**Cardboard high-five robot: product brief**

**Who and why**
- We run building workshops for schools and want a desk robot that pupils build from a kit and then program.
- It waits, calls out, turns both eyes to the user and offers one hand. When a person touches the hand, it plays a tune and drops the arm. Objects on the desk must not set it off.
- Its mouth lights up.

**Volume and cost**
- 50 kits a year.
- Parts and cutting: at most €40 a kit, without the controller. This includes each kit's share of any tooling, paid back in the first year.

**Size and mass**
- Arms down: within 250 mm high, 150 mm wide and 100 mm deep.
- At most 300 g with its cells.

**Performance**
- Both eyes turn together, at least 30° each way.
- The offered hand takes 1 N, pressed down on the finger tips or pushed level towards the body. Nothing breaks and the robot stays standing. Real slaps are not covered.
- Pupils will hold the arm or an eye still. Nothing may overheat.

**Power**
- Household cells, 6 V at most.
- One 45-minute lesson on a set; cells changed without tools.

**Must fit**
- The schools' own BBC micro:bit: 51.6 x 42 mm, 1.6 mm thick at the edge connector, contacts at 1.27 mm. It goes in and out without tools, and its buttons and lights stay usable.
- We also sell the electronics separately. They must press onto toy bricks by hand: studs 4.85 mm across, 1.7 mm high, at 8 mm pitch.

**Building and use**
- Pupils assemble it with scissors, tape and a glue gun.
- Dry classrooms, on a smooth table.

# The design

**What a touch does to a light robot**

The robot carries nothing, so the touch is its only real load. I put the shoulder 93 mm above the table and make the arm 84 mm long to the finger tips, so a straight hanging arm clears the table by more than 8 mm. A 1 N press on the tips of the level hand asks 84 N mm at the shoulder. The arm itself, about 10 g, adds some 4 N mm.

The same press tries to tip the robot forwards. I budget 270 g, or 2.65 N, and estimate the centre of mass 40 mm behind the body's front. The feet are 79 mm long and reach from 11 to 90 mm. The tips are 59 mm ahead of the toes, so 59 N mm stands against 2.65 x 29 = 77 N mm, and it stays down. A level push towards the body sets the length of the heels. If they ended under the body, at 75 mm, the toes would lift at 2.65 x 35 / 93 = 1.0 N, which leaves no margin. So they stick out 12 mm behind the body, which the depth allows, and hold 2.65 x 50 / 93 = 1.4 N.

**One motor for the arm, one for two eyes**

The arm hangs directly on a brick-compatible hobby servo, rated 50 N mm and stalling at 90. It holds 88 N mm only for a moment and then gives way, which is what I want when a child leans on the hand. A further gear stage would hold better, but it would pass the child's push into cardboard. The servo's cross axle enters a round 2 x 2 brick glued inside the arm, with 5.4 mm of engagement. The second arm doesn't need to move, so I glue it on over four spacers.

For the eyes I could use a servo each, but that means a third servo, another fuse and more current, all against the €40. Instead one servo in the body top turns a crank, and a link ties the crank to both eyes. The crank is a toy L beam with its pin at 24 and 8 mm, so its radius is √(24² + 8²) = 25.3 mm. The link's hinges lie 25.3 mm behind each eye's axis. That makes a parallelogram, and both eyes copy the servo one to one. On one side the crank meets a head post at about 44°, so the software stops it at 35° each way.

The eyeballs are table-tennis balls, 41 mm apart, each turning on two sewing pins. Caps of hot glue fill the pin holes and shut the heads in. The ball has 1.0 mm of end play, which takes balls up to 40.5 mm. The link is soft 1.5 mm aluminium wire, hinged to the balls with folded cloth tape. Stiff steel wire would pass the servo's full 90 / 25.3 = 3.6 N to the pins when a pupil holds an eye. Soft wire bends first and is set right by hand.

**Fitting the electronics into 93 mm**

The micro:bit stands upright in an edge socket, facing an 80 x 83.5 mm front window. Its board lies flat below, 87.6 x 47.6 mm, in a body 90 mm wide inside. With a 6 mm gap and a 14.3 mm arm on each side, the robot comes to 133.6 mm wide. Laying the micro:bit flat would save height that I don't need and hide its lights.

The board has a ring of 30 stud holes and sits on four 1 x 2 bricks glued to the floor. The holes are 5.05 mm, so they clear the studs. A strip of 0.15 mm tape over each corner stud makes it 5.15 mm across, which should give a grip that a thumb can undo.

Three cells give 4.5 V, under the servos' 4.8 V minimum, so I need four. Four AA cells would add about 46 g to the 270 and break the mass limit, so they are AAA. Their switched case stands on end behind the board, held to the left wall by a pad of hook and loop. It comes out through the rear window without being unplugged.

A blocked servo draws 0.6 A. Each has its own resettable fuse that holds 0.12 A, just over the 0.1 A that a free servo runs on, and trips at 0.3 A. The mouth is a stick of eight LEDs behind a slot in the face, and two 30 mm speakers sit on the head's upper slopes. Battery, mouth, speakers and touch get keyed sockets, no two alike.

**Knowing a person from a pencil case**

A switch in the hand needs force and reacts to anything. I run a strip of conductive tape over each finger, round its tip and 8 mm into the jaw. Skin that bridges the two is read against the micro:bit's own 10 MΩ pull-up. The program measures the pin's voltage and ignores a dead short, since a steel ruler across both tapes would otherwise read as a touch. The hand is offered level, so an upright palm meets both tips. Two 0.8 mm leads run back through the hollow wrist straw, leave the arm 12 mm from the axle and enter the body through a slot, with slack for the swing.

**Board, and how to cut it**

I take E-flute board, 1.5 mm thick. It still rolls into a 9.5 mm wrist sleeve round a 6 mm straw, where 3 mm board would leave a 3.5 mm bore. Curved edges on feet, arms, neck and ears are wrapped with single-face corrugated paper off the roll.

There are 28 different card shapes. If a cutting die costs even €50, that is 28 x 50 / 50 = €28 a kit in the first year, most of the budget. So all 28 are cut by laser from flat sheet. The laser also scribes where feet, shoulder spacers and arm hub go, which saves a gluing jig. Slots and tabs set the position that the eye linkage depends on, the head over its servo: the middle ply of each head post has tabs that enter the body top and the eye box floor.

**Order of building**

The bricks are glued down with the board pressed on them, so the board spaces them. Servos go into the right wall and the top, held by hot glue keyed through their ears. Then the body closes round the floor, and feet, crank and posts follow. The head is finished separately and lowered on, and the wire tail of the eye link drops into the crank pin. The touch wires are laid before hand and arm are shut. Plugs, battery, micro:bit and the rear panel go in last, through the windows. The panel stands on a tongue behind the sill and is pulled out by a finger notch.

**Check against the brief**

Size is met: 217 mm high, 133.6 mm wide, and about 97 mm deep from pupil to heel. Mass is met by estimate at 270 g, to be weighed. The eyes are met at 35° each way.

The downward press is met on paper at 270 g: the robot stands, and the arm yields at about 1 N. Near 210 g it would tip, so this hangs on the weighing. The level push is met on paper too: the toes lift at 1.4 N, and 1 N would lift them only if the robot came out under 190 g. Neither sum shows that nothing breaks: the wrist, the glue joints and the servo's gears, which turn back as the arm yields, are to be tested at 1 N.

Supply is met at 6 V. A lesson at about 0.4 A takes 0.3 Ah, which AAA cells should give; to be tested. Cell change without tools is met. Overheating is to be tested, and on spent cells already missed on paper. There the 0.4 A in use and one stalled servo pull the 4.8 V down to about 4.8 - 1 x (0.4 + 0.4) = 4.0 V, since the cells have about 1 Ω, and the stall current falls to 0.6 x 4.0 / 6 = 0.40 A. When both servos stall it falls to 0.45 A on new cells, at 4.5 V, and to 0.35 A on spent ones, at 3.5 V. Fuses that trip at 0.5 A would miss all three, so the servos' fuses trip at 0.3 A. Beside a stalled servo's 10 Ω, that covers both servos on new cells with up to 4.5 / 0.3 - 10 = 5 Ω in the fuse. On spent cells it covers one servo only with up to 4.0 / 0.3 - 10 = 3.3 Ω, and both only with up to 3.5 / 0.3 - 10 = 1.7 Ω, and fuses this small can have more. Servos held still on spent cells, one or both, therefore count as missed. In place of its fuse, each servo needs a timed electronic cut-off that trips at 0.3 A and adds well under 1.7 Ω, so that even the 0.35 A stall trips it. Whether the arm still swings freely on so low a limit is part of the test. The lit mouth and the voice are provided. Telling skin from objects is met on paper for metal: even with 1 kΩ at its contacts, a steel ruler leaves 3.3 V x 1 kΩ / 10 MΩ = 0.3 mV on the touch pin, a tenth of the micro:bit's 3.2 mV step, while skin of 100 kΩ leaves 33 mV. Other objects are to be tested, and whether skin reads clearly apart from a dead short is to be tested with dry and damp hands. The micro:bit fit is met, with its 51.6 mm edge in a 51.8 mm slot, contacts at 1.27 mm and its buttons in reach through the window. Whether the taped studs hold the board down while the micro:bit is pulled out is to be tried. The grip on toy bricks is missed for boards sold separately: bare studs are loose in the holes, so these boards need tape for the studs, and the taped grip is to be tried by hand. To grip bare studs, the four corner holes must be tighter and slit through to the board's edge, so that they spring; a closed hole would have to be truer than boards are drilled. The size is to be found on sample boards, and the kit's studs then go in without tape. Assembly by pupils, with the listed tools, is to be tested in a class.

Cost is not worked out: parts and laser time for 50 kits must be priced against the €40 before release. Laser cutting, a single eye servo, toy bricks and table-tennis balls all serve it.

I accept some weak spots. A slap slides or topples the robot. The shoulder has no outer bearing and no hard stop. A held eye bends its wire. A broken touch wire means opening a glued arm. Two others stay open. The two servo plugs can be swapped with each other, which can drive the crank into a post, so plugs and headers need matching colours. The pin header on the mouth's LED stick isn't keyed, and a misplaced plug can put the supply on the wrong pins, so it must become a keyed socket.

The model that follows doesn't have the tighter, slit corner holes, the servo cut-offs, the plug colours or the keyed socket on the LED stick yet. The last three, the pricing and the tests of the cut-offs, of the 1 N touch and of the touch reading hold up the release of the kit, the corner holes only the sale of separate boards.

design.py (build123d, millimetres) builds the pieces and their assembly, and ends with product, the parts list, where each made piece names the folder of its shop programs. Its other words: bodies: what moves as one, the first standing still; joins: how the copies of a body hold; joints: a tree, each at 0 in the pose drawn; loops: pins that close a linkage; cables: drawn only; order: each copy with the way it comes from, and how far; show: about six seconds of the product at work; flexes: a piece that bends as the hinge; yearly: how many are made in a year; spec: the ratings, loads, sizes and flows of such a product; drives: what moves each axis; tools: tool points with their payload. Part 1 of 2:

FILE: design.py
"""High-Fivey, a cardboard high-five robot: one servo lifts the arm, one turns both eyes."""
import math

from build123d import *


# Stock
BOARD = 1.5  # kraft E-flute board; the flutes between its two liners are drawn solid
PAPER = 0.25  # one liner, or the fluting, of that board
FLUTE_PITCH, FLUTE_H, FLUTE_R, STARCH = 3.3, 1.25, 0.55, 0.05
FLUTE_SHOW = 0.25  # the board's own flutes are drawn this deep where they open at a cut edge
SEAM = 0.3  # butt seam of a wrapped strip
TAPE, GLUE_LINE = 0.15, 0.02
VELCRO = 1.5  # low-profile hook and loop, both halves together
WIRE, WIRE_BEND = 1.5, 4  # white-coated armature wire, soft enough to be set by hand
LEAD, FINE_LEAD = 1.1, 0.8  # insulated copper

# Brick system (LEGO and Technic sizes)
GRID, BRICK_PLAY, BRICK_H, BRICK_WALL = 8, 0.2, 9.6, 1.2
STUD_D, STUD_H = 4.85, 1.7
HUB_D = 2 * GRID - BRICK_PLAY
AXLE, AXLE_WEB, AXLE_GRIP = 4.8, 1.8, 0.02
BEAM_W, BEAM_H, BEAM_HOLE, BEAM_RECESS_D, BEAM_RECESS = 7.4, 7.8, 4.85, 6.2, 0.8
PEG_D, PEG_BORE, PEG_COLLAR, PEG_LIP, PEG_LIP_L = 4.75, 3.2, 6, 5.2, 0.7

# Servo, 40 x 16 x 34.4
SERVO_L, SERVO_W, SERVO_H = 24, 16, 24
SERVO_OFFSET = 4  # axle from the middle of the case
SERVO_PROUD = 2.5  # case outside the wall
SERVO_PLAY = 0.4  # in the seats, so that they don't bind the gears
BOSS_D, BOSS_H, IDLER_D, AXLE_L = 11.5, 3, 6, 7.4
JOURNAL_D, JOURNAL_L = 5.2, 5
LEAD_DOWN = 21  # where the lead leaves the case
EAR_TOP = -(SERVO_PROUD + BOARD + STUD_H)
EAR_YS = [side * (SERVO_L + GRID) / 2 - SERVO_OFFSET for side in (-1, 1)]
BEAD_W, BEAD_H = 4.5, 10  # hot glue on the ears
SPOT_D, SPOT_H, SPOT_PITCH, SPOT_UP, SPOT_X, SPOT_Y = 10, 4.5, 3, 2.5, 20, 54.5  # hot glue over a pair of wires
CAP_D, CAP_H = 10, 3.5  # hot glue over a pin's head

# Body and feet
FOOT_W, FOOT_H, FOOT_X = 40, 17, 20.3
FOOT_L, FOOT_Y = 79, 50.5  # round toe and heel, with straight flanks between them; the heels stick out behind the body, against a level push on the hand
BODY_W, BODY_H, BODY_D = 93, 96, 78
WINDOW_W, BORDER = 80, 5.5
WALL_H, WALL_D, INSIDE_W = BODY_H - BOARD, BODY_D - 2 * BOARD, BODY_W - 2 * BOARD
FLOOR_Z, TOP_Z = FOOT_H + BOARD, FOOT_H + BODY_H
WINDOW_H = WALL_H - 2 * BORDER
PANEL_PLAY, PANEL_LEDGE = 0.4, 2  # the rear panel passes the frame and stops on a ledge
SILL, DOOR_FRAME_W, DOOR_FRAME_H = BORDER - BOARD, INSIDE_W - 2 * PANEL_PLAY, WALL_H - BOARD - PANEL_PLAY
TONGUE_W, FINGER_NOTCH = 60, 20  # it stands on a tongue behind the sill, and a finger pulls its top out
CORNER, PANEL_PAD = 16, 8  # hook and loop holds its upper corners
SHOULDER_Y, SHOULDER_Z, SEAT_Y = 36, TOP_Z - 20, 51
CRANK_Y = SEAT_Y - SERVO_OFFSET  # once the crank is on, the eye servo stands axle forward in its seat, which keeps the crank inside the body's back
NOTCH_W, NOTCH_L = 5.5, 9  # wire way beside the top servo
TOUCH_HOLE, TOUCH_SLOT, TOUCH_R = 4, 7, 12

# Head
FACE_W, CHIN_W, FACE_H, HEAD_D = 124, 74, 100, 65
FACE_Y, CHIN_Z = 1, TOP_Z + 4
BACK_Y = FACE_Y + BOARD
HEAD_WALL_D = HEAD_D - BOARD
SLOPE = math.degrees(math.atan2(FACE_H, FACE_W - CHIN_W))
SLOPE_L = math.hypot(FACE_H, FACE_W - CHIN_W) / 2
EYE_HOLE, EYE_PITCH, EYE_UP = 37, 41, 55
MOUTH_W, MOUTH_H, MOUTH_UP = 54.5, 5.6, 23
SPEAKER_D, SPEAKER_H, SPEAKER_RIM, TRIM_H = 30, 5, 1.8, 3.5
SPEAKER_SLOT_L, SPEAKER_SLOT_W, TAG_OFF, TAG_PITCH = 25, 6, 8, 2.6
POST_X, POST_Y, POST_L, POST_PLIES = 25, 24, 42, 5
KEY_X = POST_X + POST_PLIES * BOARD / 2
TAB_Y, TAB_L, TAB_PLAY = 34, 12, 0.2  # each post's middle ply has tabs, in slots that the post covers: they place the head over the servo
NECK_H, NECK_R = 8, 8

# Eyes
BALL_D, BALL_WALL, PUPIL_D, VINYL = 40, 0.4, 10, 0.3
EYE_BACK, EYE_PLAY, EYE_HEADROOM = 10.5, 0.2, 0.8  # ball centre behind the face; end play below and above, for balls of up to 40.5
EYE_Y, EYE_Z = BACK_Y + EYE_BACK, CHIN_Z + EYE_UP
GAZE, EYE_SWING = 10, 35  # the crank meets a post soon after this swing, so the program keeps the 270 deg servo within it
BOX_W, BOX_D, PAD, PAD_PLIES = 87, 42, 13, 2
BOX_H = BALL_D + EYE_PLAY + EYE_HEADROOM + PAD_PLIES * BOARD
BOX_Z = EYE_Z - BALL_D / 2 - EYE_PLAY
POST_H = BOX_Z - BOARD - TOP_Z
BOX_SLOT_L, BOX_SLOT_W, BOX_SLOT_Y = 40, 2.5, 37
PIN_D, PIN_L, PIN_HEAD, PIN_HEAD_H, BALL_HOLE = 0.65, 12, 2, 0.5, 0.75
PIN_HOLE = 1.1  # the smallest hole that the laser cuts in the board; glue fills it
PIN_OUT = 1.5  # of shank between the board and the head, which the glue cap grips
BEAM_LONG, BEAM_SHORT, BEAM_Z = 3 * GRID, GRID, TOP_Z + 7.5
CRANK_R, CRANK_SET = math.hypot(BEAM_LONG, BEAM_SHORT), math.degrees(math.atan2(BEAM_SHORT, BEAM_LONG))
PATCH_W, PATCH_H, TENT_W = 20, 22, 14
LINK_DROP, BINDING_L = 15, 10
LINK_POINTS = [(-EYE_PITCH / 2, 0, PATCH_H / 2), (-EYE_PITCH / 2, 0, -LINK_DROP), (EYE_PITCH / 2, 0, -LINK_DROP), (EYE_PITCH / 2, 0, PATCH_H / 2)]
TAIL_LAP, TAIL_REACH, TAIL_HUMP = 16, CRANK_Y - EYE_Y, -6
TAIL_POINTS = [(-TAIL_LAP, WIRE, -LINK_DROP), (0, WIRE, -LINK_DROP), (0, 11, -LINK_DROP), (0, 23, TAIL_HUMP), (0, TAIL_REACH, TAIL_HUMP), (0, TAIL_REACH, BEAM_Z + 2 - EYE_Z)]
WINDING_D, WINDING_L, WINDING_TAPER, TAIL_PILOT = 3, 10, 3, 3  # five turns of tape run freely in the crank pin; the bare wire below them finds the bore first

# Lashes: a hood of flat facets over the ball, with one lash on each facet
LASH_FACETS, LASH_STEP, LASH_LEAN, LASH_GAP, LASH_SKEW = 9, 15, 38, 0.5, 16
LID_L, LASH_L, LASH_W, LASH_TIP, LASH_CURL, LASH_R = 7, 6, 2.2, 1.2, 95, 0.3
LASH_TAB, LASH_TABS = 3.5, (1, 4, 7)  # glue tabs behind the face

# Arms
ARM_R, ARM_L, ARM_TAPER, ARM_REST = 16, 47, 5, 16
ARM_T = BRICK_H + STUD_H + 2 * BOARD  # the hub is glued to both cheeks
SPACER_D, SPACER_PLIES = 24, 4
ARM_X = BODY_W / 2 + SPACER_PLIES * BOARD
WRIST_HALF = (ARM_R - ARM_L * math.sin(math.radians(ARM_TAPER))) / math.cos(math.radians(ARM_TAPER))
WRIST_D, WRIST_L, WRIST_HOLE, AXLE_HOLE = 9.5, 7, 6.2, 7
DOWEL_D, DOWEL_WALL, ARM_SPAN, HAND_SPAN = 6, 0.5, 12, 7.5  # a paper tube through two bulkheads in the arm and two in the hand
ARM_SPOT = 20  # where glue takes the pull off the touch wires' joints
DOWEL_L = ARM_SPAN + WRIST_L + HAND_SPAN + 2 * BOARD
HAND_T, HAND_R, HAND_L, PALM_W = 13, 0.6, 30, 11
ELECTRODE_W, ELECTRODE_TUCK, ELECTRODE_JAW = 6.35, 4, 8
OFFER, WAVE = 90 - ARM_REST, 112  # the hand is offered level, so that an upright palm meets both finger tips
FINGER = [(6.5, 0), (14, 8), (14, 22), (7, HAND_L), (5.5, HAND_L), (5.5, 18)]
HAND_POINTS = [*FINGER, (0, 14.5), *[(-x, y) for x, y in reversed(FINGER)]]

# Boards
PCB, COLUMNS, ROWS = 1.6, 11, 6
STUD_HOLE, STUD_TAPE_W = 5.05, 3  # the holes clear the studs; tape over each corner stud is squeezed by a third and gives the grip
BREAKOUT_W, BREAKOUT_D = COLUMNS * GRID - 0.4, ROWS * GRID - 0.4
BREAKOUT_Y, BREAKOUT_Z = 26, FLOOR_Z + BRICK_H
RINGS = [((i - (COLUMNS - 1) / 2) * GRID, (j - (ROWS - 1) / 2) * GRID) for j in range(ROWS) for i in range(COLUMNS) if i in (0, COLUMNS - 1) or j in (0, ROWS - 1)]
SOCKET_L, SOCKET_W, SOCKET_H, SOCKET_FLOOR, SOCKET_Y, EDGE_PITCH, EDGE_WAYS = 57, 7.6, 8.5, 2, -8, 1.27, 40
SOCKET_LEAD, HEADER_Y = 1.2, 12
HEADERS = {"eye servo": 1, "arm servo": 12}  # x of the usual three-pin servo headers, which take a plug either way round without harm
PITCH, POST, POST_GRIP, HEADER_OUT, HEADER_TAIL, HEADER_HOLE, PLUG_L = 2.54, 0.64, 0.02, 6, 3, 1.0, 12
JST_PH, JST_ZH = (2, 3.9, 4.5, 6), (1.5, 3, 3.5, 4.5)  # pitch, length beyond the pins' span, width, height
JST_HOLE, JST_PIN, JST_WALL, JST_FLOOR, JST_PROUD = 0.75, 0.5, 0.5, 1.5, 2
SOCKETS = {"speakers": (-20, 2, JST_ZH), "mouth": (-11, 3, JST_PH), "touch": (21.5, 3, JST_ZH), "battery": (30.5, 2, JST_PH)}  # x, ways and series: keyed, and no two alike
BIT_W, BIT_H, BIT_HOLES, BIT_HOLE_UP, BIT_BUTTON_X, BIT_LED_PITCH = 51.6, 42, (-21.6, -11.4, 0, 11.4, 21.6), 7.5, 20, 4
BIT_HOLE_D, BIT_RING_D, BUTTON_W, BUTTON_H = 4, 5.6, 6, 3
STICK_L, STICK_W, STICK_T, STICK_OFF = 56, 11, 1.2, 1
STICK_HOLE, STICK_HOLE_X, STICK_HOLE_Y = 2.7, 13.8, 3
LEDS, LED_PITCH, LED, LED_H, LED_Y = 8, 6.9, 5, 1.6, -2
LED_XS = [(k - (LEDS - 1) / 2) * LED_PITCH for k in range(LEDS)]
STICK_Y, STICK_Z = BACK_Y + STICK_OFF + STICK_T, CHIN_Z + MOUTH_UP - LED_Y
STICK_TAPE_W = 30
CASE_L, CASE_W, CASE_H = 62, 49, 15
CASE_X, CASE_Y = VELCRO + (CASE_W - INSIDE_W) / 2, 66  # the battery case stands on end against the left wall, just behind the breakout
CASE_PAD_W, CASE_PAD_L, CASE_PAD_UP = 12, 24, 46  # hook and loop between case and wall
SWITCH_X, SWITCH_Y = CASE_L / 2 - 6, 15  # a finger reaches it through the chest, over the micro:bit's left corner
CELL_D, CELL_L, CELL_BAY, CELL_PITCH, CELL_X, CELL_Z = 10.3, 44.3, 10.6, 11, -5, 7.5

LOW = (Align.CENTER, Align.CENTER, Align.MIN)
HIGH = (Align.CENTER, Align.CENTER, Align.MAX)
FRONT = (Align.CENTER, Align.MIN)
SIDES = (-1, 1)


# A path is (start, heading, runs). Each run is a straight, then a turn (left is plus) with its radius.
def ahead(heading):
    return Vector(math.cos(math.radians(heading)), math.sin(math.radians(heading)))


def heading_of(way):
    return math.degrees(math.atan2(way.Y, way.X))


def turn_between(before, after):
    return (after - before + 180) % 360 - 180


def turned(at, heading, turn, radius):
    arm = math.copysign(radius, turn)
    return at + (ahead(heading + 90) - ahead(heading + turn + 90)) * arm


def beside(path, gap):
    """The parallel path, gap to the right."""
    start, heading, runs = path
    return start + ahead(heading - 90) * gap, heading, [(run, turn, radius + gap * math.copysign(1, turn)) for run, turn, radius in runs]


def length_of(path):
    return sum(run + math.radians(abs(turn)) * radius for run, turn, radius in path[2])


def station(path, distance):
    """The point and the heading so far along a path."""
    at, heading, runs = path
    for run, turn, radius in runs:
        at += ahead(heading) * min(run, distance)
        distance = max(distance - run, 0)
        if turn:
            swept = math.copysign(min(abs(turn), math.degrees(distance / radius)), turn)
            at, heading = turned(at, heading, swept, radius), heading + swept
            distance = max(distance - math.radians(abs(turn)) * radius, 0)
    return at, heading


def cornered(points, radius):
    """A path through points, with round corners."""
    legs = [Vector(b) - Vector(a) for a, b in zip(points, points[1:])]
    turns = [turn_between(heading_of(a), heading_of(b)) for a, b in zip(legs, legs[1:])] + [0]
    cuts = [0] + [radius * math.tan(math.radians(abs(turn) / 2)) for turn in turns]
    return Vector(points[0]), heading_of(legs[0]), [(leg.length - cuts[k] - cuts[k + 1], turns[k], radius) for k, leg in enumerate(legs)]


def ring(diameter):
    """Once round, less the seam."""
    return Vector(diameter / 2, 0), 90, [(0, 360 - math.degrees(2 * SEAM / diameter), diameter / 2)]


def fluted(base, lead=0.4):
    """The middle of a fluted paper whose troughs are glued to the right side of base."""
    span = length_of(base) - 2 * lead
    count = 2 * round(span / FLUTE_PITCH)
    stations = [station(base, lead + span * k / count) for k in range(count + 1)]
    depths = (PAPER / 2 + FLUTE_R, FLUTE_H - PAPER / 2 - FLUTE_R)
    centres = [at + ahead(heading - 90) * depths[k % 2] for k, (at, heading) in enumerate(stations)]
    first = stations[0][1]
    runs, run, heading = [], lead, first
    for k, (a, b) in enumerate(zip(centres, centres[1:])):
        flank = math.sqrt((b - a).length ** 2 - 4 * FLUTE_R ** 2)
        onward = heading_of(b - a) - (-1) ** k * math.degrees(math.atan2(2 * FLUTE_R, flank))
        runs.append((run, turn_between(heading, onward), FLUTE_R))
        run, heading = flank, onward
    runs += [(run, turn_between(heading, stations[-1][1]), FLUTE_R), (lead, 0, 0)]
    return stations[0][0] + ahead(first - 90) * PAPER / 2 - ahead(first) * lead, first, runs


def strip(path, thickness):
    """The edge-on outline of a strip along a path."""
    edges, ends = [], []
    for side in SIDES:
        at, heading, runs = beside(path, side * thickness / 2)
        ends.append(at)
        for run, turn, radius in runs:
            if run:
                edges.append(Edge.make_line(at, at := at + ahead(heading) * run))
            if turn:
                edges.append(Edge.make_three_point_arc(at, turned(at, heading, turn / 2, radius), at := turned(at, heading, turn, radius)))
                heading += turn
        ends.append(at)
    with BuildSketch() as outline:
        make_face([*edges, Edge.make_line(ends[0], ends[2]), Edge.make_line(ends[1], ends[3])])
    return outline.sketch


def formed(path, thickness, width):
    with BuildPart() as band:
        extrude(strip(path, thickness), amount=width, dir=(0, 0, 1))
    return band.part


def single_face(edge, width):
    """A strip of single-face board, one liner with its fluting, wrapped flutes outward on the right side of edge."""
    liner = PAPER + STARCH
    with BuildPart() as band:
        with BuildSketch():
            add(strip(beside(edge, liner / 2), liner))
            add(strip(fluted(beside(edge, PAPER)), PAPER))
        extrude(amount=width, dir=(0, 0, 1))
    return band.part


def flute_ends(length):
    """The openings of the flutes along a cut edge of that length; y runs across the board from its middle."""
    count, half, high = int(length / FLUTE_PITCH) - 1, FLUTE_PITCH / 2 - 2 * PAPER, BOARD / 2 - PAPER
    with BuildSketch() as ends:
        for way, row in ((1, count), (-1, count + 1)):
            with GridLocations(FLUTE_PITCH, 0, row, 1):
                Polygon((-way * half, -way * high), (way * half, -way * high), (0, way * (high - PAPER)), align=None)
    return ends.sketch


def cut_edge(y):
    """The middle of a flat piece's edge that runs along x."""
    return Plane((0, y, BOARD / 2), x_dir=(1, 0, 0), z_dir=(0, -1, 0))


def plate(width, height, hole=0):
    with BuildPart() as piece:
        with BuildSketch():
            Rectangle(width, height)
            if hole:
                Circle(hole / 2, mode=Mode.SUBTRACT)
        extrude(amount=BOARD)
    return piece.part


def disc(diameter):
    with BuildPart() as piece:
        Cylinder(diameter / 2, BOARD, align=LOW)
    return piece.part


def cross(grip=0):
    """The Technic cross axle."""
    with BuildSketch() as section:
        Rectangle(AXLE, AXLE_WEB - grip)
        Rectangle(AXLE_WEB - grip, AXLE)
        Circle((AXLE - grip) / 2, mode=Mode.INTERSECT)
    return section.sketch


def bent_wire(points):
    with BuildPart() as wire:
        with BuildLine() as way:
            FilletPolyline(*points, radius=WIRE_BEND)
        with BuildSketch(Plane(points[0], z_dir=Vector(points[1]) - Vector(points[0]))):
            Circle(WIRE / 2)
        sweep(path=way.line)
    return wire.part


# What the wrapped strips lie on
FOOT_CORE_W, FOOT_FLANK = FOOT_W - 2 * (FLUTE_H + PAPER), FOOT_L - FOOT_W
FOOT_EDGE = Vector(FOOT_CORE_W / 2, SEAM / 2), 90, [((FOOT_FLANK - SEAM) / 2, 180, FOOT_CORE_W / 2), (FOOT_FLANK, 180, FOOT_CORE_W / 2), ((FOOT_FLANK - SEAM) / 2, 0, 0)]
EAR_EDGE = ring(SPEAKER_D + 0.1)
WRIST_EDGE = ring(WRIST_D)
ARM_FLANK = (ARM_L - ARM_R * math.sin(math.radians(ARM_TAPER))) / math.cos(math.radians(ARM_TAPER))
ARM_EDGE = Vector(-WRIST_HALF, ARM_L), -90 - ARM_TAPER, [(ARM_FLANK, 180 + 2 * ARM_TAPER, ARM_R), (ARM_FLANK, 0, 0)]
HAND_EDGE = cornered(HAND_POINTS, HAND_R)
NECK_Y = BACK_Y + FLUTE_H + PAPER
NECK_EDGE = cornered([(-KEY_X, POST_Y), (-KEY_X, NECK_Y), (KEY_X, NECK_Y), (KEY_X, POST_Y)], NECK_R)
HEAD_EDGE = cornered([(CHIN_W / 2, 0), (FACE_W / 2, FACE_H / 2), (CHIN_W / 2, FACE_H)], 2 * BOARD)

# Formed strips: middle path, thickness, width
WRIST = beside(WRIST_EDGE, -BOARD / 2), BOARD, WRIST_L
HAND_EDGING = beside(HAND_EDGE, PAPER / 2), PAPER, HAND_T
HEAD_SIDE = beside(HEAD_EDGE, -BOARD / 2), BOARD, HEAD_WALL_D


# Body
def make_floor():
    return plate(INSIDE_W, WALL_D)


def make_body_top():
    with BuildPart() as top:
        with BuildSketch():
            Rectangle(BODY_W, BODY_D, align=FRONT)
            with Locations((0, SEAT_Y)):
                Rectangle(SERVO_W + SERVO_PLAY, SERVO_L + SERVO_PLAY, mode=Mode.SUBTRACT)
            with Locations((0, SEAT_Y - (SERVO_L + SERVO_PLAY) / 2)):
                Rectangle(SERVO_W / 2 + NOTCH_W, NOTCH_L, align=(Align.MAX, Align.MIN), mode=Mode.SUBTRACT)
            with Locations((-KEY_X, TAB_Y), (KEY_X, TAB_Y)):
                Rectangle(BOARD + TAB_PLAY, TAB_L + TAB_PLAY, mode=Mode.SUBTRACT)
        extrude(amount=BOARD)
        for y in (0, BODY_D):
            extrude(cut_edge(y) * flute_ends(BODY_W), amount=FLUTE_SHOW, both=True, mode=Mode.SUBTRACT)
    return top.part


def make_plain_wall():
    return plate(WALL_D, WALL_H)


def make_servo_wall():
    axle = Vector(SHOULDER_Y - BODY_D / 2, SHOULDER_Z - FOOT_H - WALL_H / 2)
    with BuildPart() as wall:
        with BuildSketch():
            Rectangle(WALL_D, WALL_H)
            with Locations(axle - Vector(0, SERVO_OFFSET)):
                Rectangle(SERVO_W + SERVO_PLAY, SERVO_L + SERVO_PLAY, mode=Mode.SUBTRACT)
            with Locations(axle + Vector(TOUCH_R + BOARD, 0)):
                SlotOverall(TOUCH_SLOT, TOUCH_HOLE, rotation=90, mode=Mode.SUBTRACT)
        extrude(amount=BOARD)
    return wall.part


def make_frame():
    with BuildPart() as frame:
        with BuildSketch():
            Rectangle(BODY_W, WALL_H)
            Rectangle(WINDOW_W, WINDOW_H, mode=Mode.SUBTRACT)
        extrude(amount=BOARD)
        extrude(cut_edge(-WINDOW_H / 2) * flute_ends(WINDOW_W), amount=FLUTE_SHOW, both=True, mode=Mode.SUBTRACT)
    return frame.part


def inner_frame(ledge):
    """A further ply inside the rear frame, open below. Like the panel it stands on the floor, which is y = 0"""
    with BuildPart() as frame:
        with BuildSketch():
            Rectangle(DOOR_FRAME_W, DOOR_FRAME_H, align=FRONT)
            Rectangle(WINDOW_W - 2 * ledge, SILL + WINDOW_H - ledge, align=FRONT, mode=Mode.SUBTRACT)
        extrude(amount=BOARD)
    return frame.part


def make_panel_seat():
    return inner_frame(0)


def make_panel_stop():
    return inner_frame(PANEL_LEDGE)


def make_panel_corner():
    return plate(CORNER, CORNER)


def make_rear_panel():
    with BuildPart() as panel:
        with BuildSketch():
            with Locations((0, SILL + WINDOW_H / 2)):
                Rectangle(WINDOW_W - 2 * PANEL_PLAY, WINDOW_H - 2 * PANEL_PLAY)
            Trapezoid(TONGUE_W, BORDER, 110, align=FRONT)
            with Locations((0, SILL + WINDOW_H - PANEL_PLAY)):
                Circle(FINGER_NOTCH / 2, mode=Mode.SUBTRACT)
        extrude(amount=BOARD)
    return panel.part


def pad(width, length):
    """The hook half or the loop half"""
    with BuildPart() as half:
        Box(width, length, VELCRO / 2, align=LOW)
    return half.part


def make_panel_pad():
    return pad(PANEL_PAD, PANEL_PAD)


def make_foot_disc():
    with BuildPart() as sole:
        with BuildSketch():
            SlotCenterToCenter(FOOT_FLANK, FOOT_CORE_W, rotation=90)
        extrude(amount=BOARD)
    return sole.part


def make_foot_fluting():
    return single_face(FOOT_EDGE, FOOT_H)


# Head
def make_face_panel():
    with BuildPart() as face:
        with BuildSketch():
            Polygon((CHIN_W / 2, 0), (FACE_W / 2, FACE_H / 2), (CHIN_W / 2, FACE_H), (-CHIN_W / 2, FACE_H), (-FACE_W / 2, FACE_H / 2), (-CHIN_W / 2, 0), align=None)
            with Locations((-EYE_PITCH / 2, EYE_UP), (EYE_PITCH / 2, EYE_UP)):
                Circle(EYE_HOLE / 2, mode=Mode.SUBTRACT)
            with Locations((0, MOUTH_UP)):
                Rectangle(MOUTH_W, MOUTH_H, mode=Mode.SUBTRACT)
        extrude(amount=BOARD)
    return face.part


def make_head_side():
    # its ends are square, not bevelled
    with BuildPart() as side:
        extrude(strip(HEAD_SIDE[0], BOARD), amount=HEAD_WALL_D, dir=(0, 0, 1))
        with BuildSketch(Plane(((FACE_W + CHIN_W) / 4, 0.75 * FACE_H, HEAD_WALL_D / 2), x_dir=(0, 0, 1), z_dir=ahead(90 - SLOPE))):
            SlotOverall(SPEAKER_SLOT_L, SPEAKER_SLOT_W)
        extrude(amount=-BOARD, mode=Mode.SUBTRACT)
    return side.part


def make_head_top():
    width = CHIN_W - 2 * BOARD * math.sin(math.radians(SLOPE))
    with BuildPart() as top:
        Box(width, HEAD_WALL_D, BOARD, align=LOW)
        extrude(cut_edge(HEAD_WALL_D / 2) * flute_ends(width), amount=FLUTE_SHOW, both=True, mode=Mode.SUBTRACT)
    return top.part


def make_post_ply():
    return plate(POST_L, POST_H)


def make_post_key():
    with BuildPart() as ply:
        with BuildSketch():
            Rectangle(POST_L, POST_H)
            with Locations((TAB_Y - POST_Y - POST_L / 2, 0)):
                Rectangle(TAB_L, POST_H + 2 * BOARD)
        extrude(amount=BOARD)
        chamfer([edge for k in (0, -1) for edge in ply.edges().filter_by(Axis.Z).group_by(Axis.Y)[k]], 0.7)
    return ply.part


def make_neck_fluting():
    return single_face(NECK_EDGE, NECK_H)


def make_ear_fluting():
    return single_face(EAR_EDGE, TRIM_H)


# Eyes
def eye_shelf(slot):
    with BuildPart() as shelf:
        with BuildSketch():
            Rectangle(BOX_W, BOX_D, align=FRONT)
            with Locations((-EYE_PITCH / 2, EYE_BACK), (EYE_PITCH / 2, EYE_BACK)):
                Circle(PIN_HOLE / 2, mode=Mode.SUBTRACT)
            if slot:
                with Locations((0, BOX_SLOT_Y)):
                    SlotOverall(BOX_SLOT_L, BOX_SLOT_W, mode=Mode.SUBTRACT)
                with Locations((-KEY_X, TAB_Y - BACK_Y), (KEY_X, TAB_Y - BACK_Y)):
                    Rectangle(BOARD + TAB_PLAY, TAB_L + TAB_PLAY, mode=Mode.SUBTRACT)
        extrude(amount=BOARD)
    return shelf.part


def make_eye_box_floor():
    return eye_shelf(slot=True)


def make_eye_box_roof():
    return eye_shelf(slot=False)


def make_eye_box_end():
    return plate(BOX_D, BOX_H)


def make_eye_pad():
    return plate(PAD, PAD, PIN_HOLE)


def make_eyeball():
    with BuildPart() as ball:
        Sphere(BALL_D / 2)
        Sphere(BALL_D / 2 - BALL_WALL, mode=Mode.SUBTRACT)
        Cylinder(BALL_HOLE / 2, BALL_D + 1, mode=Mode.SUBTRACT)  # pierced at both poles
    return ball.part


def make_pupil():
    # a sticker, domed beforehand to the ball
    with BuildPart() as pupil:
        Sphere(BALL_D / 2 + VINYL)
        Sphere(BALL_D / 2, mode=Mode.SUBTRACT)
        split(bisect_by=Plane.XY.offset(math.sqrt((BALL_D / 2 + VINYL) ** 2 - (PUPIL_D / 2) ** 2)))
    return pupil.part


def make_pivot_pin():
    with BuildPart() as pin:
        Cylinder(PIN_HEAD / 2, PIN_HEAD_H, align=LOW)
        fillet(pin.edges().sort_by(Axis.Z)[-1], PIN_HEAD_H / 2)
        Cylinder(PIN_D / 2, PIN_L - 2, align=HIGH)
        with Locations((0, 0, 2 - PIN_L)):
            Cone(0.05, PIN_D / 2, 2, align=HIGH)
    return pin.part


def make_glue_cap():
    """Hot glue on the eye box: it fills the pin's hole and shuts the head in, so the pin can't lean or drop out."""
    with BuildPart() as cap:
        Cylinder(CAP_D / 2, CAP_H, align=LOW)
        fillet(cap.edges().sort_by(Axis.Z)[-1], CAP_H - 0.5)
        Cylinder(PIN_HOLE / 2 - GLUE_LINE, BOARD, align=HIGH)
        with Locations((0, 0, PIN_OUT)):
            Cylinder(PIN_HEAD / 2 + GLUE_LINE, PIN_HEAD_H, align=LOW, mode=Mode.SUBTRACT)
            Cylinder(PIN_D / 2 + GLUE_LINE, PIN_L, align=HIGH, mode=Mode.SUBTRACT)
    return cap.part


def make_hinge_tape():
    """Two layers of tape, folded over the link's leg and stuck to the back of the ball. The leg doesn't turn in them: the ridge flexes."""
    bore, foot = WIRE / 2 + GLUE_LINE, math.sqrt((BALL_D / 2) ** 2 - (PATCH_H / 2) ** 2 - (TENT_W / 2) ** 2) - 1
    with BuildPart() as tape:
        Sphere(BALL_D / 2 + TAPE)
        Box(PATCH_W, BALL_D, PATCH_H, align=(Align.CENTER, Align.MIN, Align.CENTER), mode=Mode.INTERSECT)
        for wall, height, mode in ((2 * TAPE, PATCH_H / 2, Mode.ADD), (0, PATCH_H, Mode.SUBTRACT)):
            with BuildSketch():
                Polygon((-TENT_W / 2 - wall, foot), (TENT_W / 2 + wall, foot), (bore + wall, CRANK_R), (-bore - wall, CRANK_R), align=None)
                with Locations((0, CRANK_R)):
                    Circle(bore + wall)
            extrude(amount=height, both=True, mode=mode)
        Sphere(BALL_D / 2, mode=Mode.SUBTRACT)
    return tape.part


def make_eye_link():
    return bent_wire(LINK_POINTS)


def make_eye_tail():
    return bent_wire(TAIL_POINTS)


def make_binding_tape():
    with BuildPart() as binding:
        with BuildSketch(Plane.YZ):
            SlotOverall(2 * WIRE + 6 * TAPE, WIRE + 6 * TAPE)
            SlotOverall(2 * WIRE + 2 * GLUE_LINE, WIRE + 2 * GLUE_LINE, mode=Mode.SUBTRACT)
        extrude(amount=BINDING_L)
    return binding.part


def make_tail_tape():
    """Its lower edge is cut askew, so that it winds on as a cone"""
    with BuildPart() as winding:
        Cone(WIRE / 2 + TAPE, WINDING_D / 2, WINDING_TAPER, align=LOW)
        with Locations((0, 0, WINDING_TAPER)):
            Cylinder(WINDING_D / 2, WINDING_L - WINDING_TAPER, align=LOW)
        Cylinder(WIRE / 2 + GLUE_LINE, WINDING_L, align=LOW, mode=Mode.SUBTRACT)
    return winding.part


# The facets of the lashes lie round a pyramid whose edges are the axes of the folds between them.
LEAN, HALF_STEP = math.radians(LASH_LEAN), math.radians(LASH_STEP / 2)
LID_APEX = (BALL_D / 2 + LASH_GAP - LASH_R) / math.sin(LEAN)
LID_SPREAD = math.degrees(math.atan(math.sin(LEAN) * math.tan(HALF_STEP)))
LID_FOLD = 2 * math.degrees(math.asin(math.cos(LEAN) * math.sin(HALF_STEP)))
LID_TAB_FOLD = 90 - LASH_LEAN
LID_REAR = (LID_APEX - EYE_BACK + (LASH_R + PAPER) * math.sin(LEAN)) / math.cos(LEAN) - LASH_R * math.tan(math.radians(LID_TAB_FOLD / 2))
LID_FRONT = LID_REAR - LID_L


def lid_facet(k):
    """The plane of facet k: x runs rearward from the apex. The ball's centre is the origin, and it looks along +z."""
    out = ahead(90 + (k - (LASH_FACETS - 1) / 2) * LASH_STEP)
    return Plane((0, 0, LID_APEX), x_dir=out * math.sin(LEAN) - Vector(0, 0, math.cos(LEAN)), z_dir=out * math.cos(LEAN) + Vector(0, 0, math.sin(LEAN)))


def make_lashes():
    spread, middle = math.tan(math.radians(LID_SPREAD)), LASH_R + PAPER / 2
    lash = Vector(LID_FRONT, middle), 180, [(0, -LASH_CURL, middle), (0, 0, 0)]
    tab = Vector(LID_REAR, middle), 0, [(0, LID_TAB_FOLD, middle), (LASH_TAB, 0, 0)]
    root, heading = station(lash, length_of(lash))
    with BuildPart() as lashes:
        for k in range(LASH_FACETS):
            facet = lid_facet(k)
            edge_on = Plane(facet.origin, x_dir=facet.x_dir, z_dir=-facet.y_dir)
            with BuildSketch(facet.offset(LASH_R)):
                Polygon((LID_FRONT, -LID_FRONT * spread), (LID_REAR, -LID_REAR * spread), (LID_REAR, LID_REAR * spread), (LID_FRONT, LID_FRONT * spread), align=None)
            extrude(amount=PAPER)
            extrude(edge_on * strip(lash, PAPER), amount=LASH_W / 2, both=True)
            with BuildSketch(Plane(edge_on.from_local_coords(root), x_dir=-facet.y_dir, z_dir=facet.x_dir * ahead(heading + 90).X + facet.z_dir * ahead(heading + 90).Y)):
                Trapezoid(LASH_W, LASH_L, math.degrees(math.atan2(2 * LASH_L, LASH_W - LASH_TIP)), align=FRONT)
            extrude(amount=PAPER / 2, both=True)
            if k in LASH_TABS:
                extrude(edge_on * strip(tab, PAPER), amount=LASH_W / 2, both=True)
            if k < LASH_FACETS - 1:
                crease = (facet.x_dir + facet.y_dir * spread).normalized()
                with BuildSketch(Plane(facet.origin, x_dir=crease, z_dir=crease.cross(facet.z_dir))):
                    with Locations((math.hypot(1, spread) * LID_FRONT, LASH_R)):
                        Rectangle(math.hypot(1, spread) * LID_L, PAPER, align=(Align.MIN, Align.MIN))
                revolve(axis=Axis(facet.origin, -crease), revolution_arc=LID_FOLD)
    return lashes.part


# Arms
def cheek(holes):
    with BuildPart() as side:
        with BuildSketch():
            with BuildLine():
                flank = PolarLine((WRIST_HALF, ARM_L), ARM_FLANK, ARM_TAPER - 90)
                shoulder = ThreePointArc(flank @ 1, (0, -ARM_R), (-(flank @ 1).X, (flank @ 1).Y))
                Polyline(shoulder @ 1, (-WRIST_HALF, ARM_L), flank @ 0)
            make_face()
            if holes:
                Circle(AXLE_HOLE / 2, mode=Mode.SUBTRACT)
                with Locations((-TOUCH_R, 0)):
                    Circle(TOUCH_HOLE / 2, mode=Mode.SUBTRACT)
        extrude(amount=BOARD, dir=(0, 0, 1))
    return side.part


def make_arm_cheek():
    return cheek(holes=False)


def make_hub_cheek():
    return cheek(holes=True)


def make_arm_end():
    return plate(2 * WRIST_HALF, ARM_T - 2 * BOARD, WRIST_HOLE)


def make_arm_fluting():
    return single_face(ARM_EDGE, ARM_T)


def make_shoulder_spacer():
    return disc(SPACER_D)


def make_wrist():
    return formed(*WRIST)


def make_wrist_dowel():
    with BuildPart() as dowel:
        Cylinder(DOWEL_D / 2, DOWEL_L, align=LOW)
        Cylinder(DOWEL_D / 2 - DOWEL_WALL, DOWEL_L, align=LOW, mode=Mode.SUBTRACT)
    return dowel.part


def make_cuff():
    return single_face(WRIST_EDGE, WRIST_L)


def make_hand_plate():
    with BuildPart() as hand:
        with BuildSketch() as outline:
            Polygon(*HAND_POINTS, align=None)
            fillet([v for v in outline.vertices() if v.Y > BOARD], HAND_R)
        extrude(amount=BOARD)
    return hand.part


def make_hand_end():
    return plate(PALM_W, HAND_T - 2 * BOARD, WRIST_HOLE)


def make_hand_edging():
    return formed(*HAND_EDGING)


def make_electrode():
    """From inside the hand, where it is folded round its wire, over the back of a finger, round its tip and into the jaw."""
    start, heading, runs = beside(HAND_EDGE, PAPER + TAPE / 2)
    inside = start + ahead(heading + 90) * (PAPER + TAPE) + ahead(heading) * ELECTRODE_TUCK
    path = inside, heading + 180, [(ELECTRODE_TUCK, 180, (PAPER + TAPE) / 2), *runs[:4], (ELECTRODE_JAW, 0, 0)]
    with BuildPart() as tape:
        extrude(strip(path, TAPE), amount=ELECTRODE_W / 2, both=True)
    return tape.part


# Brick parts
def make_brick():
    with BuildPart() as brick:
        Box(2 * GRID - BRICK_PLAY, GRID - BRICK_PLAY, BRICK_H, align=LOW)
        Box(2 * GRID - BRICK_PLAY - 2 * BRICK_WALL, GRID - BRICK_PLAY - 2 * BRICK_WALL, BRICK_H - 1, align=LOW, mode=Mode.SUBTRACT)
        with Locations((-GRID / 2, 0, BRICK_H), (GRID / 2, 0, BRICK_H)):
            Cylinder(STUD_D / 2, STUD_H, align=LOW)
        chamfer(brick.edges().group_by(Axis.Z)[-1], 0.2)
    return brick.part


def make_stud_tape():
    """A strip over the top of a stud and down both its sides"""
    with BuildPart() as tape:
        Cylinder(STUD_D / 2 + TAPE, STUD_H + TAPE, align=LOW)
        chamfer(tape.edges().sort_by(Axis.Z)[-1], TAPE)
        Cylinder(STUD_D / 2, STUD_H, align=LOW, mode=Mode.SUBTRACT)
        Box(STUD_TAPE_W, GRID, GRID, mode=Mode.INTERSECT)
    return tape.part


def make_arm_hub():
    """A round 2 x 2 brick"""
    radius = HUB_D / 2
    with BuildPart() as hub:
        Cylinder(radius, BRICK_H, align=LOW)
        Cylinder(radius - BRICK_WALL, BRICK_H - 1, align=LOW, mode=Mode.SUBTRACT)
        Cylinder(3.25, BRICK_H, align=LOW)
        with Locations((0, 0, BRICK_H)):
            with GridLocations(GRID, GRID, 2, 2):
                Cylinder(STUD_D / 2, STUD_H, align=LOW)
        Cylinder(radius, BRICK_H + STUD_H, align=LOW, mode=Mode.INTERSECT)
        extrude(cross(AXLE_GRIP), amount=BRICK_H, mode=Mode.SUBTRACT)
    return hub.part


def make_crank_beam():
    """A Technic 2 x 4 L beam, with the cross hole at the origin."""
    holes = [(0, k * GRID) for k in (1, 2, 3)] + [(-BEAM_SHORT, BEAM_LONG)]
    with BuildPart() as beam:
        with BuildSketch():
            with Locations((0, BEAM_LONG / 2)):
                SlotCenterToCenter(BEAM_LONG, BEAM_W, rotation=90)
            with Locations((-BEAM_SHORT / 2, BEAM_LONG)):
                SlotCenterToCenter(BEAM_SHORT, BEAM_W)
            with Locations(*holes):
                Circle(BEAM_HOLE / 2, mode=Mode.SUBTRACT)
        extrude(amount=BEAM_H)
        with Locations(*[(x, y, z) for x, y in holes for z in (0, BEAM_H)]):
            Cylinder(BEAM_RECESS_D / 2, 2 * BEAM_RECESS, mode=Mode.SUBTRACT)
        extrude(cross(AXLE_GRIP), amount=BEAM_H, mode=Mode.SUBTRACT)
    return beam.part


def make_crank_pin():
    """A Technic pin; its slit ends spring, and the lower lip catches under the beam. The tail turns in its bore."""
    with BuildPart() as pin:
        Cylinder(PEG_D / 2, 2 * BEAM_H)
        with Locations(*[(0, 0, side * (BEAM_H - PEG_LIP_L / 2)) for side in SIDES]):
            Cylinder(PEG_LIP / 2, PEG_LIP_L)
        chamfer([pin.edges().sort_by(Axis.Z)[k] for k in (0, -1)], 0.3)
        Cylinder(PEG_COLLAR / 2, 2 * BEAM_RECESS)
        Cylinder(PEG_BORE / 2, 2 * BEAM_H, mode=Mode.SUBTRACT)
        with Locations((0, 0, -BEAM_H), (0, 0, BEAM_H)):
            Box(0.8, PEG_COLLAR, 5, mode=Mode.SUBTRACT)
    return pin.part


# Servo: the axle is z, the top of the case z = 0, and its long end lies toward -y
def make_servo_case():
    with BuildPart() as case:
        with Locations((0, -SERVO_OFFSET)):
            Box(SERVO_W, SERVO_L, SERVO_H, align=HIGH)
        chamfer(case.edges().group_by(Axis.Z)[-1], 0.3)
        with BuildSketch(Plane.YZ.offset(SERVO_W / 2), Plane.YZ.offset(0.8 - SERVO_W / 2)):  # pockets between the ribs
            with Locations((-SERVO_OFFSET, -SERVO_H / 2)):
                with GridLocations(7.6, 7.6, 3, 3):
                    Rectangle(6.6, 6.6)
        extrude(amount=-0.8, mode=Mode.SUBTRACT)
        with Locations(*[(0, y, EAR_TOP) for y in EAR_YS]):  # two split ears, with hollow studs and a pin hole
            Box(SERVO_W, GRID, BRICK_H, align=HIGH)
            Box(1.6, GRID, BRICK_H, align=HIGH, mode=Mode.SUBTRACT)
            with GridLocations(GRID, 0, 2, 1):
                Cylinder(STUD_D / 2, STUD_H, align=LOW)
                Cylinder(PEG_BORE / 2, STUD_H, align=LOW, mode=Mode.SUBTRACT)
            with Locations((0, 0, -GRID / 2)):
                Cylinder(BEAM_HOLE / 2, SERVO_W, rotation=(0, 90, 0), mode=Mode.SUBTRACT)
        Cylinder(BOSS_D / 2, BOSS_H, align=LOW)
        with Locations((0, -BOSS_D / 2)):
            Cylinder(IDLER_D / 2, BOSS_H, align=LOW)
        with Locations((0, 3 - SERVO_OFFSET - SERVO_L / 2)):
            Box(SERVO_W - 2.5, 3.6, 0.3, align=HIGH, mode=Mode.SUBTRACT)  # sunk name field
        with Locations((0, 0, BOSS_H)):
            Cylinder(JOURNAL_D / 2 + 0.03, JOURNAL_L, align=HIGH, mode=Mode.SUBTRACT)
    return case.part


def make_glue_bead():
    """Hot glue sticks to the wall on both sides of an ear, and keys into it through the pin hole."""
    with BuildPart() as bead:
        with BuildSketch(Plane.XZ):
            with Locations((-SERVO_W / 2, 0), (SERVO_W / 2, 0)):
                Ellipse(BEAD_W, BEAD_H)
            Rectangle(2 * SERVO_W, BEAD_H, align=(Align.CENTER, Align.MAX), mode=Mode.INTERSECT)
            Rectangle(SERVO_W, 2 * BEAD_H, mode=Mode.SUBTRACT)
        extrude(amount=GRID / 2 - 0.5, both=True)
        with Locations((0, 0, -STUD_H - GRID / 2)):
            Cylinder(BEAM_HOLE / 2, SERVO_W, rotation=(0, 90, 0))
    return bead.part


def make_glue_spot():
    """Hot glue over two wires that run along x."""
    with BuildPart() as spot:
        Cylinder(SPOT_D / 2, SPOT_H, align=LOW)
        fillet(spot.edges().sort_by(Axis.Z)[-1], SPOT_H - 1)
        with Locations(*[(0, y, SPOT_UP) for y in ways(2, SPOT_PITCH)]):
            Cylinder(LEAD / 2, SPOT_D, rotation=(0, 90, 0), mode=Mode.SUBTRACT)
    return spot.part


def make_servo_axle():
    with BuildPart() as axle:
        extrude(cross(), amount=AXLE_L)
        with BuildSketch(Plane.XZ):  # lead-in
            Polygon((AXLE / 2 - 0.5, AXLE_L), (AXLE / 2 + 0.5, AXLE_L - 1), (AXLE / 2 + 0.5, AXLE_L), align=None)
        revolve(axis=Axis.Z, mode=Mode.SUBTRACT)
        Cylinder(JOURNAL_D / 2, JOURNAL_L, align=HIGH)
    return axle.part


# Speaker: its back is z = 0
def make_speaker_frame():
    with BuildPart() as frame:
        Cylinder(SPEAKER_D / 2, SPEAKER_H, align=LOW)
        with Locations((0, 0, SPEAKER_H)):
            Cylinder(SPEAKER_D / 2 - SPEAKER_RIM, 3, align=HIGH, mode=Mode.SUBTRACT)
        chamfer(frame.edges().group_by(Axis.Z)[-1], 0.3)
        with Locations((TAG_OFF, -TAG_PITCH / 2), (TAG_OFF, TAG_PITCH / 2)):
            Box(3, 1.6, 0.8, align=HIGH)  # solder terminals
    return frame.part


def make_speaker_cone():
    rim, top = SPEAKER_D / 2 - SPEAKER_RIM, SPEAKER_H - 0.8
    with BuildPart() as cone:
        with BuildSketch(Plane.XZ):
            with BuildLine():
                for z in (top, top - 0.2):
                    Polyline((rim, z), (rim - 2, z), (5, z - 1.5))
                    ThreePointArc((5, z - 1.5), (2.5, z - 0.6), (0, z - 0.3))
                Line((rim, top), (rim, top - 0.2))
                Line((0, top - 0.3), (0, top - 0.5))
            make_face()
        revolve(axis=Axis.Z)
    return cone.part


# Boards and what stands on them
def ways(count, pitch=PITCH):
    return [(k - (count - 1) / 2) * pitch for k in range(count)]


def make_breakout_board():
    with BuildPart() as board:
        with BuildSketch():
            RectangleRounded(BREAKOUT_W, BREAKOUT_D, 2)
            with Locations(*RINGS):  # for brick studs
                Circle(STUD_HOLE / 2, mode=Mode.SUBTRACT)
            with Locations(*[(x + way, HEADER_Y) for x in HEADERS.values() for way in ways(3)]):
                Circle(HEADER_HOLE / 2, mode=Mode.SUBTRACT)
            with Locations(*[(x + way, HEADER_Y) for x, count, (pitch, *_) in SOCKETS.values() for way in ways(count, pitch)]):
                Circle(JST_HOLE / 2, mode=Mode.SUBTRACT)
        extrude(amount=PCB)
    return board.part


def make_edge_socket():
    with BuildPart() as socket:
        Box(SOCKET_L, SOCKET_W, SOCKET_H, align=LOW)
        with Locations((0, 0, SOCKET_FLOOR)):  # the micro:bit edge connector
            Box(BIT_W + 0.2, PCB - 0.02, SOCKET_H, align=LOW, mode=Mode.SUBTRACT)
        chamfer(socket.faces().sort_by(Axis.Z)[-1].inner_wires()[0].edges(), 0.6)
    return socket.part


def make_socket_leads():
    with BuildPart() as leads:
        with GridLocations(EDGE_PITCH, SOCKET_W + SOCKET_LEAD, EDGE_WAYS, 2):
            Box(0.45, SOCKET_LEAD, 0.3, align=LOW)
    return leads.part


def make_header_pin():
    with BuildPart() as pin:
        with Locations((0, 0, -HEADER_TAIL)):
            Box(POST, POST, HEADER_TAIL + PITCH + HEADER_OUT, align=LOW)
    return pin.part


def header(count):
    with BuildPart() as bar:
        Box(count * PITCH, PITCH, PITCH, align=LOW)
        with Locations(*[(x, 0) for x in ways(count)]):
            Box(POST - POST_GRIP, POST - POST_GRIP, PITCH, align=LOW, mode=Mode.SUBTRACT)
    return bar.part


def plug(count):
    with BuildPart() as housing:
        Box(count * PITCH, PITCH, PLUG_L, align=LOW)
        with Locations(*[(x, 0) for x in ways(count)]):
            Box(POST - POST_GRIP, POST - POST_GRIP, HEADER_OUT + 0.5, align=LOW, mode=Mode.SUBTRACT)
        with Locations(*[(x, -PITCH / 2, 0.65 * PLUG_L) for x in ways(count)]):
            Box(1.4, 0.6, 3, mode=Mode.SUBTRACT)  # latch windows
    return housing.part


def make_header_3():
    return header(3)


def make_header_4():
    return header(4)


def make_plug_3():
    return plug(3)


def keyed_socket(name):
    x, count, (pitch, ends, width, height) = SOCKETS[name]
    length = (count - 1) * pitch + ends
    with BuildPart() as socket:
        Box(length, width, height, align=LOW)
        with Locations((0, 0, JST_FLOOR)):
            Box(length - 2 * JST_WALL, width - 2 * JST_WALL, height, align=LOW, mode=Mode.SUBTRACT)
        with Locations((0, -width / 2, JST_FLOOR)):
            Box(1.2, 3 * JST_WALL, height, align=LOW, mode=Mode.SUBTRACT)  # keyway
        with Locations(*[(way, 0) for way in ways(count, pitch)]):
            Box(JST_PIN, JST_PIN, HEADER_TAIL, align=HIGH)
    return socket.part

def keyed_plug(name):
    x, count, (pitch, ends, width, height) = SOCKETS[name]
    length, tall = (count - 1) * pitch + ends, height - JST_FLOOR + JST_PROUD
    with BuildPart() as housing:
        Box(length - 2 * JST_WALL + POST_GRIP, width - 2 * JST_WALL + POST_GRIP, tall, align=LOW)
        with Locations((0, JST_WALL - width / 2)):
            Box(1, 2 * JST_WALL, tall, align=LOW)  # key
        with Locations((0, 0, tall)):
            Box(length, width, JST_PROUD / 2, align=HIGH)  # flange for the finger nails
    return housing.part


def make_battery_socket():
    return keyed_socket("battery")


def make_battery_plug():
    return keyed_plug("battery")


def make_mouth_socket():
    return keyed_socket("mouth")


def make_mouth_plug():
    return keyed_plug("mouth")


def make_speaker_socket():
    return keyed_socket("speakers")


def make_speaker_plug():
    return keyed_plug("speakers")


def make_touch_socket():
    return keyed_socket("touch")


def make_touch_plug():
    return keyed_plug("touch")


# micro:bit: its front is z = PCB, its contact edge y = 0
def make_controller():
    with BuildPart() as bit:
        with BuildSketch() as outline:
            Rectangle(BIT_W, BIT_H, align=FRONT)
            fillet(outline.vertices().group_by(Axis.Y)[-1], 3)
            with Locations(*[(x, BIT_HOLE_UP) for x in BIT_HOLES]):
                Circle(BIT_RING_D / 2, mode=Mode.SUBTRACT)
        extrude(amount=PCB)
        with Locations((14, 26), (-13, 24)):
            Box(6, 6, 1, align=HIGH)  # processor and interface chip
        with Locations((-19, BIT_H - 3.5)):
            Box(8, 7, 5.5, align=HIGH)  # its own battery socket, unused
        with Locations((-9.5, BIT_H - 4)):
            Box(5, 5, 3, align=HIGH)  # reset button
    return bit.part


def make_controller_rings():
    with BuildPart() as rings:
        with Locations(*[(x, BIT_HOLE_UP) for x in BIT_HOLES]):
            Cylinder(BIT_RING_D / 2, PCB, align=LOW)
            Cylinder(BIT_HOLE_D / 2, PCB, align=LOW, mode=Mode.SUBTRACT)
    return rings.part


def make_controller_button():
    with BuildPart() as button:
        Box(BUTTON_W, BUTTON_W, BUTTON_H, align=LOW)
    return button.part


def make_controller_plunger():
    with BuildPart() as plunger:
        Cylinder(1.75, 1.3, align=LOW)
    return plunger.part


def make_controller_usb():
    with BuildPart() as shell:
        with BuildSketch(Plane.XZ):
            RectangleRounded(7.5, 2.6, 0.8)
            RectangleRounded(6.9, 2, 0.5, mode=Mode.SUBTRACT)
        extrude(amount=5.5)
    return shell.part


def make_controller_matrix():
    with BuildPart() as matrix:
        with GridLocations(BIT_LED_PITCH, BIT_LED_PITCH, 5, 5):
            Box(0.9, 1.8, 0.6, align=LOW)
    return matrix.part


def make_mouth_board():
    with BuildPart() as board:
        with BuildSketch():
            Rectangle(STICK_L, STICK_W)
            with Locations((-STICK_HOLE_X, STICK_HOLE_Y), (STICK_HOLE_X, STICK_HOLE_Y)):
                Circle(STICK_HOLE / 2, mode=Mode.SUBTRACT)
        extrude(amount=STICK_T)
    return board.part


def make_mouth_led():
    with BuildPart() as led:
        Box(LED, LED, LED_H, align=LOW)
        with Locations((0, 0, LED_H)):
            Cone(1.7, 2, 0.3, align=HIGH, mode=Mode.SUBTRACT)
    return led.part


def make_mouth_tape():
    """Up the back of the face, over the stick and on under the eye box; x is the robot's y, y its z."""
    low, roof = STICK_Z - STICK_W / 2, BOX_Z - BOARD - TAPE / 2
    face, stick = BACK_Y + TAPE / 2, STICK_Y + TAPE / 2
    return formed(cornered([(face, low - 10), (face, low - 3), (stick, low - 0.3), (stick, roof), (stick + 6, roof)], 0.4), TAPE, STICK_TAPE_W)


# Battery case: its underside is z = 0, its lid slides off toward -x, its leads leave at +x
def lid_dovetail(play):
    half = CASE_W / 2 - play
    with BuildPart() as tail:
        with BuildSketch(Plane((-CASE_L / 2, 0, CASE_H), x_dir=(0, 1, 0), z_dir=(1, 0, 0))):
            Polygon((half - 1, -1.8), (half - 2, 0), (2 - half, 0), (1 - half, -1.8), align=None)
        extrude(amount=CASE_L - 12 - play, dir=(1, 0, 0))
    return tail.part


def make_battery_case():
    with BuildPart() as case:
        Box(CASE_L, CASE_W, CASE_H, align=LOW)
        fillet(case.edges().filter_by(Axis.Z), 1.5)
        with Locations((CELL_X, 0, CELL_Z)):  # four troughs, with their contacts at the ends
            with GridLocations(0, CELL_PITCH, 1, 4):
                Cylinder(CELL_BAY / 2, CELL_L, rotation=(0, 90, 0), mode=Mode.SUBTRACT)
                Box(CELL_L, CELL_BAY, CASE_H, align=LOW, mode=Mode.SUBTRACT)
        add(lid_dovetail(0), mode=Mode.SUBTRACT)
        with Locations((SWITCH_X, SWITCH_Y, CASE_H)):
            Box(3.6, 8, 3.4, mode=Mode.SUBTRACT)  # the switch's slot
        with Locations((SWITCH_X, SWITCH_Y, CASE_H - 1)):
            Box(5.2, 8, 1.2, align=HIGH, mode=Mode.SUBTRACT)
        with Locations((2 - CASE_L / 2, 0, CASE_H - 1.8)):
            Box(1.2, 10.2, 1, mode=Mode.SUBTRACT)  # takes the lid's catch
    return case.part


def make_battery_lid():
    with BuildPart() as lid:
        add(lid_dovetail(0.1))
        with Locations(*[(6 - CASE_L / 2 + 2 * k, 0, CASE_H) for k in range(5)]):
            Box(0.8, 0.4 * CASE_W, 1, mode=Mode.SUBTRACT)  # grip for the thumb
        with Locations((2 - CASE_L / 2, 0, CASE_H - 1.7)):
            Cylinder(0.5, 10, rotation=(90, 0, 0))  # catch
    return lid.part


def make_battery_switch():
    with BuildPart() as knob:
        with Locations((SWITCH_X, SWITCH_Y - 1.5, CASE_H)):
            Box(3.5, 4.8, 3.4)
        with Locations((SWITCH_X, SWITCH_Y - 1.5, CASE_H - 1.05)):
            Box(5.1, 4.8, 1.15, align=HIGH)
    return knob.part


def make_cell():
    with BuildPart() as cell:
        Cylinder(CELL_D / 2, CELL_L - 1.2, align=LOW)
        chamfer(cell.edges().filter_by(GeomType.CIRCLE), 0.4)
        Cylinder(1.85, CELL_L, align=LOW)
    return cell.part


def make_battery_pad():
    return pad(CASE_PAD_W, CASE_PAD_L)


# Places
def frame_at(origin, x_dir, z_dir):
    return Plane(origin, x_dir=x_dir, z_dir=z_dir).location


def facing_front(x, y, z):
    return frame_at((x, y, z), (1, 0, 0), (0, -1, 0))


def facing_right(x, y, z):
    return frame_at((x, y, z), (0, 1, 0), (1, 0, 0))


WALL_Z = FOOT_H + WALL_H / 2
EYE_SERVO = Pos(0, CRANK_Y, TOP_Z + SERVO_PROUD) * Rot(0, 0, 180)
ARM_SERVO = facing_right(BODY_W / 2 + SERVO_PROUD, SHOULDER_Y, SHOULDER_Z)
CRANK = Rot(0, 0, GAZE - CRANK_SET)
THROW = ahead(90 + GAZE) * CRANK_R
EYES = [Pos(side * EYE_PITCH / 2, EYE_Y, EYE_Z) * Rot(0, 0, GAZE) for side in SIDES]
LINK = Pos(THROW.X, EYE_Y + THROW.Y, EYE_Z)
CRANK_PIN = Pos(THROW.X, CRANK_Y + THROW.Y, BEAM_Z + BEAM_H)
HANGING = Rot(0, 0, 180 - ARM_REST)
ARMS = [facing_right(x, SHOULDER_Y, SHOULDER_Z) * HANGING for x in (-ARM_X - ARM_T, ARM_X)]
HANDS = [arm * Pos(0, ARM_L + WRIST_L, ARM_T / 2) for arm in ARMS]
WRISTS = [arm * Pos(0, ARM_L, ARM_T / 2) * Rot(-90, 0, 0) * Rot(0, 0, 90 * side) for arm, side in zip(ARMS, SIDES)]
FEET = [Pos(side * FOOT_X, FOOT_Y, 0) * Rot(0, 0, 90 + 90 * side) for side in SIDES]
EARS = [frame_at((side * (FACE_W + CHIN_W) / 4, BACK_Y + HEAD_WALL_D / 2, CHIN_Z + 0.75 * FACE_H), (0, 1, 0), (side * ahead(SLOPE).Y, 0, ahead(SLOPE).X)) for side in SIDES]
BREAKOUT = Pos(0, BREAKOUT_Y, BREAKOUT_Z)
ON_BREAKOUT = BREAKOUT * Pos(0, 0, PCB)
CONTROLLER = facing_front(0, BREAKOUT_Y + SOCKET_Y + PCB / 2, BREAKOUT_Z + PCB + SOCKET_FLOOR)
STICK = facing_front(0, STICK_Y, STICK_Z)
STICK_ENDS = [frame_at((side * STICK_L / 2, STICK_Y + POST / 2, STICK_Z), (0, 0, 1), (side, 0, 0)) for side in SIDES]
BATTERY = frame_at((CASE_X, CASE_Y, FLOOR_Z + CASE_L / 2), (0, 0, 1), (0, -1, 0))
BRICKS = [Pos(x * (COLUMNS - 2) * GRID / 2, BREAKOUT_Y + y * (ROWS - 1) * GRID / 2, FLOOR_Z) * Rot(0, 0, 90 - 90 * x) for x in SIDES for y in SIDES]
PANEL_Y = BODY_D - 2 * BOARD
PANEL_PAD_X, PANEL_PAD_Z = (WINDOW_W - PANEL_PAD) / 2 - PANEL_LEDGE - PANEL_PLAY, FLOOR_Z + SILL + WINDOW_H - PANEL_PAD / 2 - PANEL_LEDGE - PANEL_PLAY
POSTS = [[facing_right(side * (POST_X + (k + 0.5) * BOARD) - BOARD / 2, POST_Y + POST_L / 2, TOP_Z + POST_H / 2) for k in range(POST_PLIES)] for side in SIDES]
PIVOTS = [Pos(side * EYE_PITCH / 2, EYE_Y, z) * Rot(flip, 0, 0) for z, flip in ((BOX_Z - BOARD, 180), (BOX_Z + BOX_H + BOARD, 0)) for side in SIDES]
SERVO_HEADERS = [ON_BREAKOUT * Pos(x, HEADER_Y) for x in HEADERS.values()]
SPOTS = [Pos(SPOT_X, SPOT_Y, CHIN_Z + FACE_H - BOARD) * Rot(180, 0, 0), ARMS[1] * Pos(0, ARM_SPOT, BOARD) * Rot(0, 0, 90)]


def socket_at(name, up=0):
    return ON_BREAKOUT * Pos(SOCKETS[name][0], HEADER_Y, up)


def copies(piece, places):
    return [place * piece for place in places]


if __name__ == "__main__":
    assembly = Compound(children=[
        Pos(0, BODY_D / 2, FLOOR_Z) * Rot(0, 180, 0) * make_floor(),  # Floor-1
        Pos(0, 0, TOP_Z - BOARD) * make_body_top(),  # Body top-1
        frame_at((-INSIDE_W / 2, BODY_D / 2, WALL_Z), (0, -1, 0), (-1, 0, 0)) * make_plain_wall(),  # Plain wall-1
        facing_right(INSIDE_W / 2, BODY_D / 2, WALL_Z) * make_servo_wall(),  # Servo wall-1
        *copies(make_frame(), [facing_front(0, y, WALL_Z) for y in (BOARD, BODY_D)]),  # Frame
        facing_front(0, PANEL_Y + BOARD, FLOOR_Z) * make_panel_seat(),  # Panel seat-1
        facing_front(0, PANEL_Y, FLOOR_Z) * make_panel_stop(),  # Panel stop-1
